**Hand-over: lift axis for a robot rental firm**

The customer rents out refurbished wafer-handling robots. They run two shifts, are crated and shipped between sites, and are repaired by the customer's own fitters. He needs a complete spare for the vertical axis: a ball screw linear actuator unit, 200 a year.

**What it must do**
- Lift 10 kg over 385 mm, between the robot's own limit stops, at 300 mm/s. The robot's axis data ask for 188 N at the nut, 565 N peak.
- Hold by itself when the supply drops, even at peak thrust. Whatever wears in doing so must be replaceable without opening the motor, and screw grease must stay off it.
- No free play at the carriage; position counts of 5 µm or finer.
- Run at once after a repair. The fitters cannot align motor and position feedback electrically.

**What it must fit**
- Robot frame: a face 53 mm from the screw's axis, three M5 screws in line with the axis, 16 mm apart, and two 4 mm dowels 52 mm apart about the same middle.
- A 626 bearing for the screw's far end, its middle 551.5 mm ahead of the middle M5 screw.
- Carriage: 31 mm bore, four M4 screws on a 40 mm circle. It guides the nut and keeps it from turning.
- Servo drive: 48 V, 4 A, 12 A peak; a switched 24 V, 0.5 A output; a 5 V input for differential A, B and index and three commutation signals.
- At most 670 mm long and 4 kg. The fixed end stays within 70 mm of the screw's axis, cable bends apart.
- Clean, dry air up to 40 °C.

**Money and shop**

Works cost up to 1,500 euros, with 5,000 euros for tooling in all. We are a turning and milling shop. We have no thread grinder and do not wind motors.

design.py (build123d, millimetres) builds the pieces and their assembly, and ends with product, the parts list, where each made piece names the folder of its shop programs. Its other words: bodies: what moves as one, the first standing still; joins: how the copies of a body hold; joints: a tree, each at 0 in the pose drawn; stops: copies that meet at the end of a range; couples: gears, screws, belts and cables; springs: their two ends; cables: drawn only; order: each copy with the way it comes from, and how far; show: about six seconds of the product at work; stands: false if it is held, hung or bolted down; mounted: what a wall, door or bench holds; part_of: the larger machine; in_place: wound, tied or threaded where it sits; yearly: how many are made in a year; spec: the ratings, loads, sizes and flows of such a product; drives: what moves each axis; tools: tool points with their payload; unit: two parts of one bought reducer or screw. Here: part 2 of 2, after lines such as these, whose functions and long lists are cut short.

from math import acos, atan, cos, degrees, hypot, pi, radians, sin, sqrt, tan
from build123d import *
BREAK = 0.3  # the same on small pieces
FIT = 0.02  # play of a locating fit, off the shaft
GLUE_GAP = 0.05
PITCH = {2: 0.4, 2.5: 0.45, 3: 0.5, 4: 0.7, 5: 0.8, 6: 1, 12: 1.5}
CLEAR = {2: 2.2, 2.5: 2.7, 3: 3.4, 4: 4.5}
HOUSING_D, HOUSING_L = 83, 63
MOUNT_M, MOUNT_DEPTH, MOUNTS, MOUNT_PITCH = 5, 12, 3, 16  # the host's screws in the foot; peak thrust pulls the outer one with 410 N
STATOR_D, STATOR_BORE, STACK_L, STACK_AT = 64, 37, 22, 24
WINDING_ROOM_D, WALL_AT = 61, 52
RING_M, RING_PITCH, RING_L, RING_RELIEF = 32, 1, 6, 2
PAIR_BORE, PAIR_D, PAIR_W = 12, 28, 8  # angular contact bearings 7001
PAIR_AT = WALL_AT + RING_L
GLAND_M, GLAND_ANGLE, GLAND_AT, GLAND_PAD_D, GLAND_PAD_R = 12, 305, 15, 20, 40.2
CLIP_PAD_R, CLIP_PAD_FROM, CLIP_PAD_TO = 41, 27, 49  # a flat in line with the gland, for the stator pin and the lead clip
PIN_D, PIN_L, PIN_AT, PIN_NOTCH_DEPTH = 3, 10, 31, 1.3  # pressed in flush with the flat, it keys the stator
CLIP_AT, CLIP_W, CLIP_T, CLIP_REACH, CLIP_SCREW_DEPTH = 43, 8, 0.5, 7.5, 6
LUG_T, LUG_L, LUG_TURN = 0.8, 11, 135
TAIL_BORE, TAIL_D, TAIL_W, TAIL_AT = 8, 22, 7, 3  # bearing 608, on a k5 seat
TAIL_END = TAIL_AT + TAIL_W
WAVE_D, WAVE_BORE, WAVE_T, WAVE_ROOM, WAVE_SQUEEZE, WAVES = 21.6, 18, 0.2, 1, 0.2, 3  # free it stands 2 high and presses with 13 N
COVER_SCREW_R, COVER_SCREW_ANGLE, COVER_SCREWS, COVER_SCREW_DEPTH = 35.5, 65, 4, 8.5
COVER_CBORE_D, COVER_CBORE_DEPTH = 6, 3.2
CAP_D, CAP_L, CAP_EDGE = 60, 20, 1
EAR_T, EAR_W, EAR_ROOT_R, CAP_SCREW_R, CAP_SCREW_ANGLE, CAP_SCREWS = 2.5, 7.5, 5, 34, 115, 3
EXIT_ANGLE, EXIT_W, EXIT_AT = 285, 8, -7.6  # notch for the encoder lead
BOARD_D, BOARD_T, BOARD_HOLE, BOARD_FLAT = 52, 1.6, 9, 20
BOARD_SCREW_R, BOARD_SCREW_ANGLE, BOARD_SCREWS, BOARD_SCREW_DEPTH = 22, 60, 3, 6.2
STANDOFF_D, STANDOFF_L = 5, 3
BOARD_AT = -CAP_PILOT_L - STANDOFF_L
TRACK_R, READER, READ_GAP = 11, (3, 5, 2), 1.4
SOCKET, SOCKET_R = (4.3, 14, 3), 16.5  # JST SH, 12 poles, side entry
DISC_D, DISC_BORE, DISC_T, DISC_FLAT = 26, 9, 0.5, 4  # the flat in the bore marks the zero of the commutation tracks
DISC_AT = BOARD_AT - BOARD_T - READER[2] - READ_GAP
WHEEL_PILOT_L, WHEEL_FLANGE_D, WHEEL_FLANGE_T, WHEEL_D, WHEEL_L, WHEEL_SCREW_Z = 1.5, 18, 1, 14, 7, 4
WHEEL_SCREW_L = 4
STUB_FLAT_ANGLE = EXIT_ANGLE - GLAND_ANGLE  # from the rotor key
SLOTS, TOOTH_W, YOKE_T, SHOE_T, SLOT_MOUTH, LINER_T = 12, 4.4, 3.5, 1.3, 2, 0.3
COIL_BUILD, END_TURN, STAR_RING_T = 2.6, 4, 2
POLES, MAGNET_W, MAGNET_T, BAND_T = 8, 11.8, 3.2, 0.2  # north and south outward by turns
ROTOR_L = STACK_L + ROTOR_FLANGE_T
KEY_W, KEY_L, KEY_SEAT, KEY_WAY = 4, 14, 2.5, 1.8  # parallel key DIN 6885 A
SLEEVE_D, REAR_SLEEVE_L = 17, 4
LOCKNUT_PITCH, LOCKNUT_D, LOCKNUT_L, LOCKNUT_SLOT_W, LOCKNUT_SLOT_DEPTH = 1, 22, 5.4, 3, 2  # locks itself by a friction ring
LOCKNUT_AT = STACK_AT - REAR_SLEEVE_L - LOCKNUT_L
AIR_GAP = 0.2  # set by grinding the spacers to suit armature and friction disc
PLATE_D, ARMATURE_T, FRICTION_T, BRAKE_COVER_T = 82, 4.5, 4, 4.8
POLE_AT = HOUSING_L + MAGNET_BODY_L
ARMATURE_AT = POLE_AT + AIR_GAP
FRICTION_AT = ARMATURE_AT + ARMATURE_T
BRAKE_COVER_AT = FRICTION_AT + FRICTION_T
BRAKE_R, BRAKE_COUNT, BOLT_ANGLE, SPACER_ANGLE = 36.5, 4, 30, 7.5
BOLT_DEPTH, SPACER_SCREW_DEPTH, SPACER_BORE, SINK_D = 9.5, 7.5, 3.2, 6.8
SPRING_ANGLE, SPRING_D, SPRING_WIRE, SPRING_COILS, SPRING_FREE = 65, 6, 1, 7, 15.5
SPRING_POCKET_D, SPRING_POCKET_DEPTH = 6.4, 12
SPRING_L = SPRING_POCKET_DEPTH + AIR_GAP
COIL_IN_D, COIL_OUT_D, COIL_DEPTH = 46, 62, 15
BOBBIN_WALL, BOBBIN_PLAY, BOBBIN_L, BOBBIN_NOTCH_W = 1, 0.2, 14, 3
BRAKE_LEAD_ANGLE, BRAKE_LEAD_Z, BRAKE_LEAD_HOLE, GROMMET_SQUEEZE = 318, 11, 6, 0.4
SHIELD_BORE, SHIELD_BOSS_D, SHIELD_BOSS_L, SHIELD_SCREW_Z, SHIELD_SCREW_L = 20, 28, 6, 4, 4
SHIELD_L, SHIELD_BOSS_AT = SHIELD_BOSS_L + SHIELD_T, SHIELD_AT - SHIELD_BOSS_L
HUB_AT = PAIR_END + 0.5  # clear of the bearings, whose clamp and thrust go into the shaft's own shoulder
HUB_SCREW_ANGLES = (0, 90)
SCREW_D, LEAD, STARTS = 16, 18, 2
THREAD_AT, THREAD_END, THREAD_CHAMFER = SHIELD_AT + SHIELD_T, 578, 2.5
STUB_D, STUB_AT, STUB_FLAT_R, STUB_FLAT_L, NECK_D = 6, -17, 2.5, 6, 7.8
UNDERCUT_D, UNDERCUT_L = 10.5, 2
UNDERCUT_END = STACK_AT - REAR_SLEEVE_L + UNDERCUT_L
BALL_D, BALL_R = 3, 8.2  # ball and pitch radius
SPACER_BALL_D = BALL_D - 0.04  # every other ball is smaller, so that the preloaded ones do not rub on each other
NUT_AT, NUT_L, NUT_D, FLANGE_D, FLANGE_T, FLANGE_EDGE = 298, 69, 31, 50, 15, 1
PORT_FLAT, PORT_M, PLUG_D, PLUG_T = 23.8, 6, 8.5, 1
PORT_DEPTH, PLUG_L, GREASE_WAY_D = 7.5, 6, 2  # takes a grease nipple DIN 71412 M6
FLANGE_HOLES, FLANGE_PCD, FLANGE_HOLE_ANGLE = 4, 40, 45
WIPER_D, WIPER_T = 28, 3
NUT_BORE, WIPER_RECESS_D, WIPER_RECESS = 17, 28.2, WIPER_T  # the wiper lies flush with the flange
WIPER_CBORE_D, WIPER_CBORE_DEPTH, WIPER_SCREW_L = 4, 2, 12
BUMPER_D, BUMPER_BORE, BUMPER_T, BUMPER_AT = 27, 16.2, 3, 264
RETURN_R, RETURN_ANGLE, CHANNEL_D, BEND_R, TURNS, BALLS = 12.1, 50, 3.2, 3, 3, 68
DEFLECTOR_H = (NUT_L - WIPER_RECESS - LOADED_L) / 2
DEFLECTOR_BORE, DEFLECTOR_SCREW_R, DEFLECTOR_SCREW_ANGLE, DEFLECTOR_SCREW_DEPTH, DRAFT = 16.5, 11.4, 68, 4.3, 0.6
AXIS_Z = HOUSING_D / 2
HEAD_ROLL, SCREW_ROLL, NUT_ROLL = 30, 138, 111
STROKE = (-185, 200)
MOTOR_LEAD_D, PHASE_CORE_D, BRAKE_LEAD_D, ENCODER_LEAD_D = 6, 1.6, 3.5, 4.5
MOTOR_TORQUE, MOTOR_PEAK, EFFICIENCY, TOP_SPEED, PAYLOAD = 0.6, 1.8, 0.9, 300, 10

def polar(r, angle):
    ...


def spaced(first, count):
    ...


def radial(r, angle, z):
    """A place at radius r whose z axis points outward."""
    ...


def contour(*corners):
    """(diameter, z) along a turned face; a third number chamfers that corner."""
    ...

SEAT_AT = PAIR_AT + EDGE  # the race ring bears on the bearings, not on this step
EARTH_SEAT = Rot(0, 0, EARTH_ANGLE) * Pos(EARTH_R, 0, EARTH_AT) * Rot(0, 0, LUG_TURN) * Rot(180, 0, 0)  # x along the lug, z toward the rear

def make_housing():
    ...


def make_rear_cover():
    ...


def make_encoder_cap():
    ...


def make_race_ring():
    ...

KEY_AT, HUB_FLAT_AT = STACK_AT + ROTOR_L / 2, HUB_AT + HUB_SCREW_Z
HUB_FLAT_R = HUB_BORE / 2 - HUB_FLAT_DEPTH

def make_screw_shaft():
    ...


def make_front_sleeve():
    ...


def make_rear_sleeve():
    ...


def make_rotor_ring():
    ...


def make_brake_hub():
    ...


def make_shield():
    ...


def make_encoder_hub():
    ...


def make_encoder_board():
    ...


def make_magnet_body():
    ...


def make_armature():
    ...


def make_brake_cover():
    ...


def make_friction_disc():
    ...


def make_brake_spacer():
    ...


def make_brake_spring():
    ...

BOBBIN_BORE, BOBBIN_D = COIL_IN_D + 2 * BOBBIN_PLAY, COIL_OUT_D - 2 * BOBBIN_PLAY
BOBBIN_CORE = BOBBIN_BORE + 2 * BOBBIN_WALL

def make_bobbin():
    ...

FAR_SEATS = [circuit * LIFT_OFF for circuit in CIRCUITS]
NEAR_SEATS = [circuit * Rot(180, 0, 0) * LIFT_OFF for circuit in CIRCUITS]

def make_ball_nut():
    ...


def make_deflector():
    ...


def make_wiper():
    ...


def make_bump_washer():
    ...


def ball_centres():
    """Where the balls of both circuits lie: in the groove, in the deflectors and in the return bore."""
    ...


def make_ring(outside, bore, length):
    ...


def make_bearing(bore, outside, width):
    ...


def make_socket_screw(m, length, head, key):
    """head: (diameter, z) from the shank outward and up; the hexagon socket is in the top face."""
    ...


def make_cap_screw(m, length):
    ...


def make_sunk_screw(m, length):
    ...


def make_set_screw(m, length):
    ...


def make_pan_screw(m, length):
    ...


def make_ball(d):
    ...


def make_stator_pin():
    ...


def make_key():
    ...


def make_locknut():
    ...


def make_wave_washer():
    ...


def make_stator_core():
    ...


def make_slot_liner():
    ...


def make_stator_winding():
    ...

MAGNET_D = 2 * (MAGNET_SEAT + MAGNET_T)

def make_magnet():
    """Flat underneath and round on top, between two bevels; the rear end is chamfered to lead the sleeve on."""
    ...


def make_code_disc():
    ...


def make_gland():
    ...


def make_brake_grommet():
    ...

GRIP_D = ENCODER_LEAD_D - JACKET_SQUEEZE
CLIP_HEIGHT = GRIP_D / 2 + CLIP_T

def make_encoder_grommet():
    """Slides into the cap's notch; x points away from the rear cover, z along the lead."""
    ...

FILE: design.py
def make_lead_clip():
    """A P-clip as screwed shut; the screw is at the origin and the lead runs along x."""
    with BuildPart() as clip:
        with BuildSketch(Plane.YZ):
            with Locations((-CLIP_REACH, 0)):
                Rectangle(CLIP_REACH + CLIP_W / 2, 2 * CLIP_T, align=(Align.MIN, Align.MIN))
            with Locations((-CLIP_REACH, CLIP_HEIGHT)):
                Circle(CLIP_HEIGHT)
                Circle(GRIP_D / 2, mode=Mode.SUBTRACT)
        extrude(amount=CLIP_W / 2, both=True)
        Hole(CLEAR[3] / 2)
    return clip.part


def make_earth_lug():
    with BuildPart() as lug:
        with BuildSketch():
            Circle(2.8)
            Rectangle(LUG_L, 2.8, align=(Align.MIN, Align.CENTER))
            Circle(1.6, mode=Mode.SUBTRACT)
        extrude(amount=LUG_T)
        with Locations((LUG_L, 0, 0)):
            Box(5, 2.8, 2.8, align=(Align.MAX, Align.CENTER, Align.MIN))
    return lug.part


def make_grease_plug():
    return make_socket_screw(PORT_M, PLUG_L, contour((PORT_M, 0), (PLUG_D, 0), (PLUG_D, PLUG_T, BREAK), (PORT_M, PLUG_T))[:-1], 3)


def make_read_head():
    with BuildPart() as head:
        Box(*READER, align=(Align.CENTER, Align.CENTER, Align.MIN))
        with Locations(Plane.XY.offset(READER[2])), GridLocations(0, READER[1] / 2, 1, 2):  # lamp and detector windows
            Box(READER[0] - 1, 1.5, 0.4, mode=Mode.SUBTRACT)
    return head.part


PLUG_NOSE, PLUG_GRIP = (3, SOCKET[1] - 1.6, SOCKET[2] - 1), 0.04  # friction lock


def make_board_socket():
    with BuildPart() as socket:
        Box(*SOCKET, align=(Align.CENTER, Align.CENTER, Align.MIN))
        with Locations((SOCKET[0] / 2, 0, SOCKET[2] / 2)):
            Box(*PLUG_NOSE, align=(Align.MAX, Align.CENTER, Align.CENTER), mode=Mode.SUBTRACT)
    return socket.part


def make_board_plug():
    with BuildPart() as plug:
        Box(PLUG_NOSE[0], PLUG_NOSE[1] + PLUG_GRIP, PLUG_NOSE[2], align=(Align.MAX, Align.CENTER, Align.CENTER))
        Box(2, SOCKET[1], SOCKET[2] - 0.2, align=(Align.MIN, Align.CENTER, Align.CENTER))
    return plug.part


def make_lead_plug(columns, pitch, length):
    """A two-row latching plug that lies on z = 0; the lead enters at the origin's side and the contacts point along x."""
    height = 2 * pitch + 1.2
    with BuildPart() as plug:
        Box(length / 2, columns * pitch + 1.2, height, align=(Align.MIN, Align.CENTER, Align.MIN))
        with BuildSketch(Plane.YZ.offset(length / 2)):
            with Locations((0, height / 2)), GridLocations(pitch, pitch, columns, 2):
                RectangleRounded(pitch - 0.5, pitch - 0.5, 0.5)
                Circle(pitch / 4, mode=Mode.SUBTRACT)
        extrude(amount=length / 2)
        with BuildSketch(Plane.XZ):  # latch, which also keys the plug
            Polygon((2, height), (5, height), (5, height + 1.2), (length - 2, height + 1.2), (length - 5, height + 2.4), (2, height + 2.4), align=None)
        extrude(amount=pitch / 2, both=True)
    return plug.part


# ---------------------------------------------------------------- assembly

AXIS = Plane((0, 0, AXIS_Z), x_dir=(0, 1, 0), z_dir=(1, 0, 0)).location
HEAD, SPINDLE = AXIS * Rot(0, 0, HEAD_ROLL), AXIS * Rot(0, 0, SCREW_ROLL)
NUT = AXIS * Pos(0, 0, NUT_AT) * Rot(0, 0, NUT_ROLL)
BACKWARD = Rot(180, 0, 0)
BOARD = HEAD * Rot(0, 0, EXIT_ANGLE) * Pos(0, 0, BOARD_AT) * BACKWARD
WHEEL = SPINDLE * Rot(0, 0, STUB_FLAT_ANGLE) * Pos(0, 0, DISC_AT - DISC_T) * BACKWARD
STATOR_SEAT = HEAD * Rot(0, 0, GLAND_ANGLE) * Pos(0, 0, STACK_AT)
EARTH = HEAD * EARTH_SEAT
CLIP = HEAD * radial(CLIP_PAD_R, GLAND_ANGLE, CLIP_AT)
BOARD_PLUG = BOARD * Pos(SOCKET_R + SOCKET[0] / 2, 0, BOARD_T + SOCKET[2] / 2)
MOTOR_PLUG, BRAKE_PLUG, ENCODER_PLUG = Pos(100, 94, 0) * Rot(0, 0, 195), Pos(78, 100, 0) * Rot(0, 0, 185), Pos(52, 112, 0) * Rot(0, 0, 165)
WASHER_T = {3: 0.5, 4: 0.8}


def around(r, first, count, station, frame=HEAD):
    return [frame * Rot(0, 0, a) * Pos(r, 0, station) for a in spaced(first, count)]


if __name__ == "__main__":
    pair_inner, pair_outer = make_bearing(PAIR_BORE, PAIR_D, PAIR_W)
    tail_inner, tail_outer = make_bearing(TAIL_BORE, TAIL_D, TAIL_W)
    liner, magnet, deflector, wiper = make_slot_liner(), make_magnet(), make_deflector(), make_wiper()
    ball, spacer_ball, ball_spots = make_ball(BALL_D), make_ball(SPACER_BALL_D), ball_centres()
    spring, spacer, standoff = make_brake_spring(), make_brake_spacer(), make_ring(STANDOFF_D, CLEAR[2.5], STANDOFF_L)
    brake_bolt, cover_screw, nut_screw, spacer_screw = make_cap_screw(4, 30), make_cap_screw(3, 10), make_cap_screw(2, WIPER_SCREW_L), make_sunk_screw(3, 20)
    cap_screw, board_screw, hub_screw = make_pan_screw(3, 8), make_pan_screw(2.5, 10), make_set_screw(4, 5)
    bolt_washer, cap_washer = make_ring(9, 4.3, WASHER_T[4]), make_ring(7, 3.2, WASHER_T[3])
    wiper_screw = Pos(*polar(DEFLECTOR_SCREW_R, DEFLECTOR_SCREW_ANGLE), DEFLECTOR_H + WIPER_T - WIPER_CBORE_DEPTH)
    assembly = Compound(children=[
        HEAD * make_housing(),  # Housing-1
        *[HEAD * Pos(0, 0, z) * pair_outer for z in (PAIR_AT + PAIR_W, PAIR_AT)],  # Thrust bearing outer
        *[SPINDLE * Pos(0, 0, z) * pair_inner for z in (PAIR_AT + PAIR_W, PAIR_AT)],  # Thrust bearing inner
        HEAD * Pos(0, 0, WALL_AT) * make_race_ring(),  # Race ring-1
        HEAD * radial(CLIP_PAD_R - PIN_L, GLAND_ANGLE, PIN_AT) * make_stator_pin(),  # Stator pin-1
        STATOR_SEAT * make_stator_core(),  # Stator core-1
        *[place * liner for place in around(0, 0, SLOTS, 0, STATOR_SEAT)],  # Slot liner
        STATOR_SEAT * make_stator_winding(),  # Stator winding-1
        HEAD * radial(GLAND_PAD_R, GLAND_ANGLE, GLAND_AT) * make_gland(),  # Motor gland-1
        HEAD * Pos(0, 0, HOUSING_L) * make_magnet_body(),  # Magnet body-1
        HEAD * Rot(0, 0, BRAKE_LEAD_ANGLE) * Pos(0, 0, POLE_AT - COIL_DEPTH) * make_bobbin(),  # Bobbin-1
        HEAD * Pos(0, 0, POLE_AT - COIL_DEPTH + BOBBIN_WALL) * make_ring(BOBBIN_D - 1, BOBBIN_CORE, BOBBIN_L - 2 * BOBBIN_WALL),  # Brake coil-1
        HEAD * radial(HOUSING_D / 2, BRAKE_LEAD_ANGLE, HOUSING_L + BRAKE_LEAD_Z) * make_brake_grommet(),  # Brake grommet-1
        *[place * spring for place in around(BRAKE_R, SPRING_ANGLE, BRAKE_COUNT, POLE_AT - SPRING_POCKET_DEPTH)],  # Brake spring
        *[place * spacer for place in around(BRAKE_R, SPACER_ANGLE, BRAKE_COUNT, POLE_AT)],  # Brake spacer
        HEAD * Pos(0, 0, ARMATURE_AT) * make_armature(),  # Armature-1
        SPINDLE * Pos(0, 0, FRICTION_AT) * make_friction_disc(),  # Friction disc-1
        HEAD * Pos(0, 0, BRAKE_COVER_AT) * make_brake_cover(),  # Brake cover-1
        *[place * spacer_screw for place in around(BRAKE_R, SPACER_ANGLE, BRAKE_COUNT, BRAKE_COVER_AT + BRAKE_COVER_T - (SINK_D - 2.24 * 3) / 2)],  # Spacer screw
        *[place * bolt_washer for place in around(BRAKE_R, BOLT_ANGLE, BRAKE_COUNT, POLE_AT)],  # Brake washer
        *[place * brake_bolt for place in around(BRAKE_R, BOLT_ANGLE, BRAKE_COUNT, POLE_AT + WASHER_T[4])],  # Brake bolt
        SPINDLE * make_screw_shaft(),  # Screw shaft-1
        SPINDLE * Pos(0, 0, SHIELD_BOSS_AT) * make_shield(),  # Shield-1
        SPINDLE * radial((SHIELD_BORE - FIT) / 2 + SHIELD_SCREW_L, 0, SHIELD_BOSS_AT + SHIELD_SCREW_Z) * make_set_screw(3, SHIELD_SCREW_L),  # Shield set screw-1
        SPINDLE * Pos(0, 0, HUB_AT) * make_brake_hub(),  # Brake hub-1
        *[SPINDLE * radial(HUB_FLAT_R + 5, a, HUB_FLAT_AT) * hub_screw for a in HUB_SCREW_ANGLES],  # Hub set screw
        SPINDLE * Pos(0, 0, STACK_AT + ROTOR_L) * make_front_sleeve(),  # Front sleeve-1
        SPINDLE * radial(PAIR_BORE / 2 - KEY_SEAT, 0, KEY_AT) * make_key(),  # Rotor key-1
        SPINDLE * Pos(0, 0, STACK_AT) * make_rotor_ring(),  # Rotor ring-1
        *[place * magnet for place in around(0, 0, POLES, STACK_AT, SPINDLE)],  # Magnet
        SPINDLE * Pos(0, 0, STACK_AT) * make_ring(MAGNET_D + GLUE_GAP + 2 * BAND_T, MAGNET_D + GLUE_GAP, STACK_L),  # Magnet sleeve-1
        SPINDLE * Pos(0, 0, STACK_AT - REAR_SLEEVE_L) * make_rear_sleeve(),  # Rear sleeve-1
        SPINDLE * Pos(0, 0, LOCKNUT_AT) * make_locknut(),  # Locknut-1
        SPINDLE * Pos(0, 0, TAIL_AT) * tail_inner,  # Tail bearing inner-1
        HEAD * Pos(0, 0, TAIL_AT) * tail_outer,  # Tail bearing outer-1
        HEAD * Pos(0, 0, TAIL_AT - WAVE_ROOM) * make_wave_washer(),  # Wave washer-1
        HEAD * make_rear_cover(),  # Rear cover-1
        EARTH * make_earth_lug(),  # Earth lug-1
        EARTH * Pos(0, 0, LUG_T) * make_pan_screw(3, 6),  # Earth screw-1
        *[place * BACKWARD * cover_screw for place in around(COVER_SCREW_R, COVER_SCREW_ANGLE, COVER_SCREWS, COVER_CBORE_DEPTH)],  # Cover screw
        *[place * standoff for place in around(BOARD_SCREW_R, BOARD_SCREW_ANGLE, BOARD_SCREWS, -STANDOFF_L, BOARD)],  # Board spacer
        BOARD * make_encoder_board(),  # Encoder board-1
        BOARD * Pos(-TRACK_R, 0, BOARD_T) * make_read_head(),  # Read head-1
        BOARD * Pos(SOCKET_R, 0, BOARD_T) * make_board_socket(),  # Board socket-1
        BOARD_PLUG * make_board_plug(),  # Board plug-1
        *[place * board_screw for place in around(BOARD_SCREW_R, BOARD_SCREW_ANGLE, BOARD_SCREWS, BOARD_T, BOARD)],  # Board screw
        WHEEL * make_encoder_hub(),  # Encoder hub-1
        WHEEL * Pos(0, 0, -DISC_T) * make_code_disc(),  # Code disc-1
        WHEEL * radial(STUB_FLAT_R + WHEEL_SCREW_L, 0, WHEEL_SCREW_Z) * make_set_screw(3, WHEEL_SCREW_L),  # Encoder set screw-1
        HEAD * radial(CAP_D / 2, EXIT_ANGLE, EXIT_AT) * make_encoder_grommet(),  # Encoder grommet-1
        HEAD * make_encoder_cap(),  # Encoder cap-1
        *[place * BACKWARD * cap_washer for place in around(CAP_SCREW_R, CAP_SCREW_ANGLE, CAP_SCREWS, -EAR_T)],  # Cap washer
        *[place * BACKWARD * cap_screw for place in around(CAP_SCREW_R, CAP_SCREW_ANGLE, CAP_SCREWS, -EAR_T - WASHER_T[3])],  # Cap screw
        CLIP * make_lead_clip(),  # Lead clip-1
        CLIP * Pos(0, 0, 2 * CLIP_T) * make_pan_screw(3, 6),  # Clip screw-1
        AXIS * Pos(0, 0, BUMPER_AT) * make_bump_washer(),  # Bump washer-1
        NUT * make_ball_nut(),  # Ball nut-1
        *[NUT * spot * ball for spot in ball_spots[::2]],  # Ball
        *[NUT * spot * spacer_ball for spot in ball_spots[1::2]],  # Spacer ball
        *[NUT * seat * deflector for seat in FAR_SEATS + NEAR_SEATS],  # Deflector
        *[NUT * seat * Pos(0, 0, DEFLECTOR_H) * wiper for seat in (FAR_SEATS[0], NEAR_SEATS[0])],  # Wiper
        *[NUT * seat * wiper_screw * nut_screw for seat in FAR_SEATS + NEAR_SEATS],  # Wiper screw
        NUT * radial(PORT_FLAT, 0, FLANGE_T / 2) * make_grease_plug(),  # Grease plug-1
        MOTOR_PLUG * make_lead_plug(2, 4.2, 20),  # Motor plug-1
        BRAKE_PLUG * make_lead_plug(1, 3, 14),  # Brake plug-1
        ENCODER_PLUG * make_lead_plug(6, 3, 14),  # Encoder plug-1
    ])


def made(name, material, finish, **more):
    return {name: {"folder": name.lower().replace(" ", "_"), "material": material, "finish": finish, **more}}


def bought(name, what, material=None, finish=None, grams=None, **more):
    return {name: {key: value for key, value in dict(bought=what, material=material, finish=finish, grams=grams, **more).items() if value is not None}}


def thread(male, d, pitch, start, end):
    return {"male": male, "d": d, "pitch": pitch, "from": start, "to": end}


def copies(name, count, first=1):
    return [f"{name}-{k}" for k in range(first, first + count)]


def tapped(place, m, depth):
    """The thread of a tapped hole that goes down a place's z axis."""
    return thread(False, m, PITCH[m], list(place.position), list((place * Pos(0, 0, -depth)).position))


def way(place):
    """The direction of a place's z axis."""
    return list(Plane(place).z_dir)


def lead(place, x=0, y=0, z=0, heading=(0, 0, 1)):
    """A point of a lead, given in a place's own coordinates."""
    return ["head", list((place * Pos(x, y, z)).position), list(Plane(Location((0, 0, 0), place.orientation)).from_local_coords(Vector(heading).normalized()))]


def bundle(radius, d):
    return [lead(Pos(BUNDLE) * Rot(0, 0, a), radius, 0, d / 2, (0, 1, 0)) for a in range(-90, 91, 45)]


def bend(place, x, radius):
    """The quarter turn by which a lead that leaves along x comes to run along z."""
    return [lead(place * Pos(x, 0, radius) * Rot(0, -a, 0), 0, 0, -radius, OUTWARD) for a in range(0, 91, 45)]


def put(what, towards, travel):
    return {"put": what, "from": towards, "travel": travel}


FRONT, REAR = [1, 0, 0], [-1, 0, 0]
BUNDLE = (122, 78, 0)
GLAND = HEAD * Rot(0, 0, GLAND_ANGLE) * Pos(0, 0, GLAND_AT)
GLAND_WAY = way(CLIP)
BRAKE_EXIT = HEAD * Rot(0, 0, BRAKE_LEAD_ANGLE) * Pos(0, 0, HOUSING_L + BRAKE_LEAD_Z)
ENCODER_EXIT = HEAD * Rot(0, 0, EXIT_ANGLE) * Pos(0, 0, EXIT_AT)
OUTWARD, INWARD, ROUND = (1, 0, 0), (-1, 0, 0), (0, 1, 0)
STAR_RING_AT, JACKET_END_R = STACK_AT - END_TURN - STAR_RING_T, STATOR_D / 2
THRUST = 2 * pi * EFFICIENCY / (LEAD / 1000)  # N for each N m of the motor
BUMPER_BACK, BUMPER_OUT = THREAD_AT - BUMPER_AT, NUT_AT + WIPER_RECESS - WIPER_T - BUMPER_AT - BUMPER_T
STATOR = "wound stator 64 x 37 x 22 for a frameless brushless motor, 12 slots, 48 V, 4 A"
BALL_SCREW = "ground ball screw 16 x 18, two starts, class C5, 60 HRC, with preloaded flanged nut, ends finished to drawing"
NUT_PARTS = ["Ball nut-1", *copies("Ball", STARTS * BALLS // 2), *copies("Spacer ball", STARTS * BALLS // 2), *copies("Deflector", 4), *copies("Wiper", 2), *copies("Wiper screw", 4)]
ROTOR = ["Rotor ring-1", *copies("Magnet", POLES), "Magnet sleeve-1"]

product = {
    "name": "Direct-drive ball screw lift actuator",
    "yearly": 200,
    "part_of": "wafer handling robot",
    "stands": False,
    "mounted": ["Housing-1"],
    "pieces": {
        **made("Housing", "aluminium 6061-T6", "aluminium", threads=[thread(False, RING_M, RING_PITCH, [0, 0, WALL_AT], [0, 0, SEAT_AT - RING_RELIEF])]),
        **made("Race ring", "free-cutting steel 11SMnPb30", "blackened steel", threads=[thread(True, RING_M, RING_PITCH, [0, 0, 0], [0, 0, RING_L])]),
        **made("Rear cover", "aluminium 6061-T6", "aluminium"),
        **made("Encoder cap", "aluminium 6061-T6", "black anodised"),
        **made("Front sleeve", "steel C45", "steel"),
        **made("Rear sleeve", "steel C45", "steel"),
        **made("Rotor ring", "free-cutting steel 11SMnPb30", "steel"),
        **made("Brake hub", "free-cutting steel 11SMnPb30", "blackened steel"),
        **made("Shield", "free-cutting steel 11SMnPb30", "blackened steel"),
        **made("Magnet body", "mild steel S235", "zinc steel"),
        **made("Bobbin", "PA12", "white plastic"),
        **made("Brake spring", "spring steel", "steel"),
        **made("Brake spacer", "stainless steel 303", "stainless steel"),
        **made("Armature", "mild steel S235", "zinc steel"),
        **made("Brake cover", "mild steel S235", "zinc steel"),
        **made("Encoder hub", "aluminium 6061-T6", "aluminium"),
        **made("Encoder board", "FR4", "green plastic"),
        **made("Bump washer", "acetal (POM)", "black plastic"),
        **bought("Screw shaft", BALL_SCREW, "bearing steel 100Cr6", "steel", 790, threads=[
            thread(True, PAIR_BORE, LOCKNUT_PITCH, [0, 0, TAIL_END], [0, 0, UNDERCUT_END - UNDERCUT_L])]),
        **bought("Ball nut", BALL_SCREW, "case-hardening steel 16MnCr5", "steel", 358, threads=[
            tapped(radial(PORT_FLAT, 0, FLANGE_T / 2), PORT_M, PORT_DEPTH),
            *[tapped(seat * Pos(polar(DEFLECTOR_SCREW_R, DEFLECTOR_SCREW_ANGLE)), 2, DEFLECTOR_SCREW_DEPTH) for seat in FAR_SEATS + NEAR_SEATS]]),
        **bought("Ball", BALL_SCREW, "bearing steel 100Cr6", "chrome", 0.11),
        **bought("Spacer ball", BALL_SCREW, "bearing steel 100Cr6", "chrome", 0.11),
        **bought("Deflector", BALL_SCREW, "acetal (POM)", "white plastic", 1.1),
        **bought("Wiper", BALL_SCREW, "acetal (POM)", "black plastic", 1.7),
        **bought("Friction disc", "brake rotor of moulded friction compound, 62 x 4 ground, hexagon 24, friction 0.35", "bakelite", "#4a4038 plastic", 19),
        **bought("Thrust bearing inner", "angular contact ball bearing 7001 2RZ, 12 x 28 x 8, matched", "bearing steel 100Cr6", "steel", 7),
        **bought("Thrust bearing outer", "angular contact ball bearing 7001 2RZ, 12 x 28 x 8, matched", "bearing steel 100Cr6", "steel", 14),
        **bought("Tail bearing inner", "BEARING 608"),
        **bought("Tail bearing outer", "BEARING 608"),
        **bought("Wave washer", "wave spring washer 21.6 x 18 x 0.2, 2 high, for a 608 bearing", "spring steel", "blackened steel", 0.2, flexible=True),
        **bought("Locknut", "self-locking bearing nut M12 x 1, 22 x 5.4, with friction ring", "steel C45", "blackened steel", 10, threads=[
            thread(False, PAIR_BORE, LOCKNUT_PITCH, [0, 0, 0], [0, 0, LOCKNUT_L])]),
        **bought("Stator pin", "ISO2338 3x10"),
        **bought("Rotor key", "parallel key DIN 6885 A 4 x 4 x 14", "steel C45", "steel", 1.6),
        **bought("Stator core", STATOR, "electrical steel M270-35A", "dark grey paint", 205),
        **bought("Slot liner", STATOR, "PET", "white plastic", 0.2),
        **bought("Stator winding", STATOR, "copper", "copper", 80),
        **bought("Magnet", "bread-loaf magnet NdFeB N42SH, 22 x 11.8 x 3.2, with bevelled shoulders", "NdFeB", "nickel", 5),
        **bought("Magnet sleeve", "thin-wall stainless tube 35.9 x 0.2 x 22", "stainless steel 304", "stainless steel", 3.9),
        **bought("Motor gland", "GLAND M12", finish="black plastic"),
        **bought("Earth lug", "crimp ring terminal M3, 1 mm2", "copper", "tin", 0.5),
        **bought("Earth screw", "ISO7045 M3x6"),
        **bought("Brake coil", "brake coil, 800 turns of enamelled copper wire 0.25, 24 V 12 W", "copper", "copper", 60),
        **bought("Brake grommet", "strain relief grommet 6 x 3.5", "rubber NBR", "black rubber", 0.4),
        **bought("Encoder grommet", "slide-in strain relief grommet 8 x 4.5", "rubber NBR", "black rubber", 0.6),
        **bought("Lead clip", "P-clip for a 4.5 cable, 8 wide, M3", "stainless steel 304", "stainless steel", 1),
        **bought("Clip screw", "ISO7045 M3x6"),
        **bought("Shield set screw", "ISO4026 M3x4"),
        **bought("Spacer screw", "ISO10642 M3x20", finish="zinc steel"),
        **bought("Brake washer", "ISO7089 M4", finish="zinc steel"),
        **bought("Brake bolt", "ISO4762 M4x30", finish="zinc steel"),
        **bought("Hub set screw", "ISO4026 M4x5"),
        **bought("Cover screw", "ISO4762 M3x10"),
        **bought("Board spacer", "round spacer 5 x 2.7 x 3", "brass C360", "brass", 0.4),
        **bought("Board screw", "ISO7045 M2.5x10"),
        **bought("Read head", "reflective optical encoder sensor, A B Z and U V W, 5 V 0.15 W", "PC", "black plastic", 0.1),
        **bought("Code disc", "reflective code disc 26 x 9 with a flat in its bore, 1000 lines, index and commutation tracks", "stainless steel 304", "chrome", 1.8),
        **bought("Board socket", "JST SH socket SM12B-SRSS-TB", "PA6", "white plastic", 0.2),
        **bought("Board plug", "JST SH plug SHR-12V-S", "PA6", "white plastic", 0.2),
        **bought("Encoder set screw", "ISO4026 M3x4"),
        **bought("Cap washer", "ISO7089 M3", finish="zinc steel"),
        **bought("Cap screw", "ISO7045 M3x8", finish="zinc steel"),
        **bought("Wiper screw", BALL_SCREW, "bolt steel 23MnB4", "blackened steel", 0.4, threads=[thread(True, 2, PITCH[2], [0, 0, 0], [0, 0, -WIPER_SCREW_L])]),
        **bought("Grease plug", "plastic screw plug M6", "PA6", "#f0503c plastic", 0.2, threads=[thread(True, PORT_M, PITCH[PORT_M], [0, 0, 0], [0, 0, -PLUG_L])]),
        **bought("Motor plug", "Mini-Fit Jr plug, 4 poles, 13 A", "PA6", "white plastic", 3),
        **bought("Brake plug", "Micro-Fit plug, 2 poles, 5 A", "PA6", "black plastic", 1),
        **bought("Encoder plug", "Micro-Fit plug, 12 poles", "PA6", "black plastic", 4),
    },
    "bodies": {
        "head": ["Housing-1"],
        "spindle": ["Screw shaft-1", "Shield-1", "Shield set screw-1", "Brake hub-1", *copies("Hub set screw", 2), "Friction disc-1", *copies("Thrust bearing inner", 2), "Front sleeve-1",
                    "Rotor key-1", *ROTOR, "Rear sleeve-1", "Locknut-1", "Tail bearing inner-1", "Encoder hub-1", "Code disc-1", "Encoder set screw-1"],
        "nut": [*NUT_PARTS, "Grease plug-1"],
        "armature": ["Armature-1"],
        "bumper": ["Bump washer-1"],
    },
    # Race ring, set screws and all other screws go in with medium threadlocker.
    "joins": [
        ["Stator core-1", "Housing-1", "glue"],
        ["Stator pin-1", "Housing-1", "press"],  # m6 in a reamed H7 hole
        *[[magnet, other, "glue"] for magnet in copies("Magnet", POLES) for other in ("Rotor ring-1", "Magnet sleeve-1")],
        ["Tail bearing inner-1", "Screw shaft-1", "press"],  # the k5 seat is drawn at its nominal size
        ["Bobbin-1", "Magnet body-1", "glue"],  # potted in epoxy with its coil, the splices and the end of the lead
        ["Brake coil-1", "Bobbin-1", "linked"],
        ["Brake grommet-1", "Magnet body-1", "press"],
        ["Read head-1", "Encoder board-1", "solder"],
        ["Board socket-1", "Encoder board-1", "solder"],
        ["Board plug-1", "Board socket-1", "press"],  # the connector's own friction lock
        ["Code disc-1", "Encoder hub-1", "glue"],
    ],

    "joints": [
        # The host's carriage guides the nut and keeps it from turning; its limit switches and stops end the stroke
        {"name": "lift", "type": "slide", "on": "head", "moves": "nut", "at": [NUT_AT, 0, AXIS_Z], "axis": FRONT, "range": list(STROKE)},
        {"name": "screw", "type": "hinge", "on": "head", "moves": "spindle", "at": [PAIR_AT + PAIR_W, 0, AXIS_Z], "axis": FRONT},
        {"name": "brake", "type": "slide", "on": "head", "moves": "armature", "at": [ARMATURE_AT, 0, AXIS_Z], "axis": REAR, "range": [0, AIR_GAP]},
        # The washer lies loose on the screw, may turn, and goes as far out as the nut lets it; the range is that with the nut at 0
        {"name": "bumper", "type": "slide", "on": "head", "moves": "bumper", "at": [BUMPER_AT, 0, AXIS_Z], "axis": FRONT, "range": [BUMPER_BACK, BUMPER_OUT]},
    ],
    "stops": [
        {"joint": "brake", "at": 0, "between": ["Armature-1", "Friction disc-1"]},
        {"joint": "brake", "at": AIR_GAP, "between": ["Armature-1", "Magnet body-1"]},
        {"joint": "bumper", "at": BUMPER_BACK, "between": ["Bump washer-1", "Shield-1"]},
        {"joint": "bumper", "at": BUMPER_OUT, "between": ["Bump washer-1", "Wiper-2"]},
    ],
    # The motor turns the screw and the nut follows through all the loaded balls; the drive is rated at the nut
    "couples": [{"follows": "screw", "drive": "lift", "ratio": -360 / LEAD, "between": ["Screw shaft-1", "Ball nut-1"], "unit": True}],
    "springs": [{"copy": f"Brake spring-{k}", "from": ["head", list(place.position)], "to": ["armature", list((place * Pos(0, 0, SPRING_L)).position)]}
                for k, place in enumerate(around(BRAKE_R, SPRING_ANGLE, BRAKE_COUNT, POLE_AT - SPRING_POCKET_DEPTH), 1)],
    "drives": [{"joint": "lift", "by": ["Stator core-1", "Rotor ring-1"], "rated": round(THRUST * MOTOR_TORQUE), "peak": round(THRUST * MOTOR_PEAK), "speed": TOP_SPEED, "brake": True}],
    "tools": [{"on": "Ball nut-1", "at": [NUT_AT + FLANGE_T, 0, AXIS_Z], "payload_kg": PAYLOAD}],
    # Supplies, all from the host's servo drive, which fuses them, limits the motor's heating, and at a stop cuts the 48 V and the 24 V together:
    #   48 V, 4 A, 12 A peak: three phases and earth, 4 x 1 mm2, motor plug to the stator winding and the earth lug
    #   24 V, 0.5 A: the drive's brake output with its varistor, 2 x 0.34 mm2, brake plug to the brake coil
    #   5 V, 0.2 A: the drive's encoder input, 12 shielded cores, encoder plug to the encoder board (A, B, Z differential; U, V, W)
    "cables": [
        {"d": MOTOR_LEAD_D, "finish": "black rubber", "through": [
            lead(GLAND, JACKET_END_R, heading=OUTWARD), *bend(GLAND, 63, 20), lead(Pos(80, 65, MOTOR_LEAD_D / 2), heading=(3, -1, 0)),
            *bundle(20, MOTOR_LEAD_D), lead(MOTOR_PLUG, z=4.8, heading=OUTWARD)]},
        # The stator comes with its lead: the phase cores are laced to its connection ring, and the short earth core goes straight to the housing
        *[{"d": PHASE_CORE_D, "finish": colour, "through": [
            lead(GLAND, JACKET_END_R, y, z, INWARD), lead(GLAND * Rot(0, 0, 16), r, 0, z, ROUND), lead(GLAND * Rot(0, 0, 45), r, 0, STAR_RING_AT - GLAND_AT, (0, 2, 1))]}
          for colour, y, z, r in (("red plastic", -0.9, 0.9, 22.3), ("white plastic", 0.9, 0.9, 24), ("black plastic", 0.9, -0.9, 25.7))],
        {"d": PHASE_CORE_D, "finish": "green plastic", "through": [
            lead(GLAND, JACKET_END_R, -0.9, -0.9, INWARD), lead(GLAND, 27, -3, -2.5, (-8, -10, -5)), lead(EARTH, LUG_L, 0, 1.4, INWARD)]},
        {"d": BRAKE_LEAD_D, "finish": "black rubber", "through": [
            lead(BRAKE_EXIT, BOBBIN_D / 2 - 0.5, heading=OUTWARD), *bend(BRAKE_EXIT * Rot(45, 0, 0), 48.5, 12),
            *bundle(26, BRAKE_LEAD_D), lead(BRAKE_PLUG, z=3.6, heading=OUTWARD)]},
        {"d": ENCODER_LEAD_D, "finish": "dark grey plastic", "through": [
            lead(BOARD_PLUG, 2, heading=OUTWARD), *bend(ENCODER_EXIT, 34, 16),  # a slack bend; the clip takes any pull
            *[lead(CLIP, x, -CLIP_REACH, CLIP_HEIGHT, INWARD) for x in (CLIP_W / 2, -CLIP_W / 2)],
            *bundle(31, ENCODER_LEAD_D), lead(Pos(85, 109, ENCODER_LEAD_D / 2), heading=INWARD), lead(ENCODER_PLUG, z=3.6, heading=OUTWARD)]},
    ],
    "order": [
        {"put": ["Housing-1"]},
        put(["Stator pin-1"], GLAND_WAY, 15),
        *[put([f"Thrust bearing outer-{k}", f"Thrust bearing inner-{k}"], REAR, 80) for k in (1, 2)],
        put(["Race ring-1"], REAR, 65),
        put(["Stator core-1", *copies("Slot liner", SLOTS), "Stator winding-1"], REAR, 55),  # its lead trails behind it, and is fed out through the port once the core is seated; the plugs are fitted last
        put(["Motor gland-1"], GLAND_WAY, 15),
        put(["Earth lug-1"], REAR, 20),
        put(["Earth screw-1"], REAR, 25),
        {"group": "coil", "steps": [{"put": ["Bobbin-1"]}, {"put": ["Brake coil-1"], "in_place": "wound"}]},
        {"group": "magnet", "steps": [{"put": ["Magnet body-1"]}, put(["@coil"], FRONT, 20), put(["Brake grommet-1"], way(HEAD * radial(0, BRAKE_LEAD_ANGLE, 0)), 15)]},
        put(["@magnet"], FRONT, 20),
        put(copies("Brake washer", BRAKE_COUNT), FRONT, 20),
        put(copies("Brake bolt", BRAKE_COUNT), FRONT, 50),
        put(copies("Brake spring", BRAKE_COUNT), FRONT, 20),
        put(copies("Brake spacer", BRAKE_COUNT), FRONT, 15),
        put(["Armature-1"], FRONT, 15),
        {"group": "hub", "steps": [{"put": ["Brake hub-1"]}, put(["Shield-1"], FRONT, 15), put(["Shield set screw-1"], way(SPINDLE * radial(0, 0, 0)), 25)]},
        {"group": "shaft", "steps": [
            {"put": ["Screw shaft-1", *NUT_PARTS]}, put(["Grease plug-1"], way(NUT * radial(0, 0, 0)), 10), put(["Bump washer-1"], REAR, 290), put(["@hub"], REAR, 125),
            *[put([f"Hub set screw-{k}"], way(SPINDLE * radial(0, a, 0)), 10) for k, a in enumerate(HUB_SCREW_ANGLES, 1)],
            put(["Brake cover-1"], REAR, 125), put(["Friction disc-1"], REAR, 125)]},
        put(["@shaft"], FRONT, 120),
        put(copies("Spacer screw", BRAKE_COUNT), FRONT, 25),  # only now do the springs clamp the friction disc, which its hub has centred
        put(["Front sleeve-1"], REAR, 80),
        {"put": ["Rotor key-1"], "path": [[4 * v for v in way(SPINDLE * radial(0, 0, 0))], [-65, 0, 0]]},
        {"group": "rotor", "steps": [  # the north poles first, then the south poles
            {"put": ["Rotor ring-1"]}, *[put(copies("Magnet", POLES)[first::2], REAR, 25) for first in (0, 1)], put(["Magnet sleeve-1"], REAR, 25)]},
        put(["@rotor"], REAR, 70),
        put(["Rear sleeve-1"], REAR, 45),
        put(["Locknut-1"], REAR, 40),  # 10 N m, by a socket from the open rear, against the spanner flats
        put(["Tail bearing inner-1", "Tail bearing outer-1"], REAR, 30),
        {"group": "cover", "steps": [{"put": ["Rear cover-1"]}, put(["Wave washer-1"], FRONT, 15)]},
        put(["@cover"], REAR, 35),
        put(copies("Cover screw", COVER_SCREWS), REAR, 35),
        put(copies("Board spacer", BOARD_SCREWS), REAR, 20),
        {"group": "board", "steps": [{"put": ["Encoder board-1"]}, put(["Read head-1", "Board socket-1"], REAR, 10)]},
        put(["@board"], REAR, 20),
        put(copies("Board screw", BOARD_SCREWS), REAR, 25),
        put(["Board plug-1"], way(HEAD * radial(0, EXIT_ANGLE, 0)), 25),
        {"group": "code wheel", "steps": [{"put": ["Encoder hub-1"]}, put(["Code disc-1"], FRONT, 5)]},
        put(["@code wheel"], REAR, 15),
        put(["Encoder set screw-1"], way(SPINDLE * radial(0, STUB_FLAT_ANGLE, 0)), 10),  # on the stub's flat; U, V and W are then checked against the turning motor's voltages
        put(["Encoder grommet-1"], REAR, 20),
        put(["Encoder cap-1"], REAR, 25),
        put(copies("Cap washer", CAP_SCREWS), REAR, 25),
        put(copies("Cap screw", CAP_SCREWS), REAR, 30),
        put(["Lead clip-1"], GLAND_WAY, 10),
        put(["Clip screw-1"], GLAND_WAY, 15),
        put(["Motor plug-1", "Brake plug-1", "Encoder plug-1"], [0, 0, 1], 20),
    ],
    "show": [
        {"move": {"brake": AIR_GAP}, "seconds": 0.3},
        {"move": {"lift": STROKE[1]}, "seconds": 1.3},
        {"move": {"lift": -BUMPER_OUT}, "seconds": 1.5},
        {"move": {"lift": STROKE[0], "bumper": STROKE[0] + BUMPER_OUT}, "seconds": 1.3},
        {"move": {"lift": 0}, "seconds": 1.3},
        {"move": {"brake": 0}, "seconds": 0.3},
    ],
    "spec": {
        "grams": 3600,
        "volts": 48,
        "mates": [["Ball nut-1", f"PCD {FLANGE_PCD}"], ["Housing-1", f"M{MOUNT_M}"]],
        "loads": [{"on": "Ball nut-1", "newtons": round(THRUST * MOTOR_PEAK), "way": REAR}],
    },
}
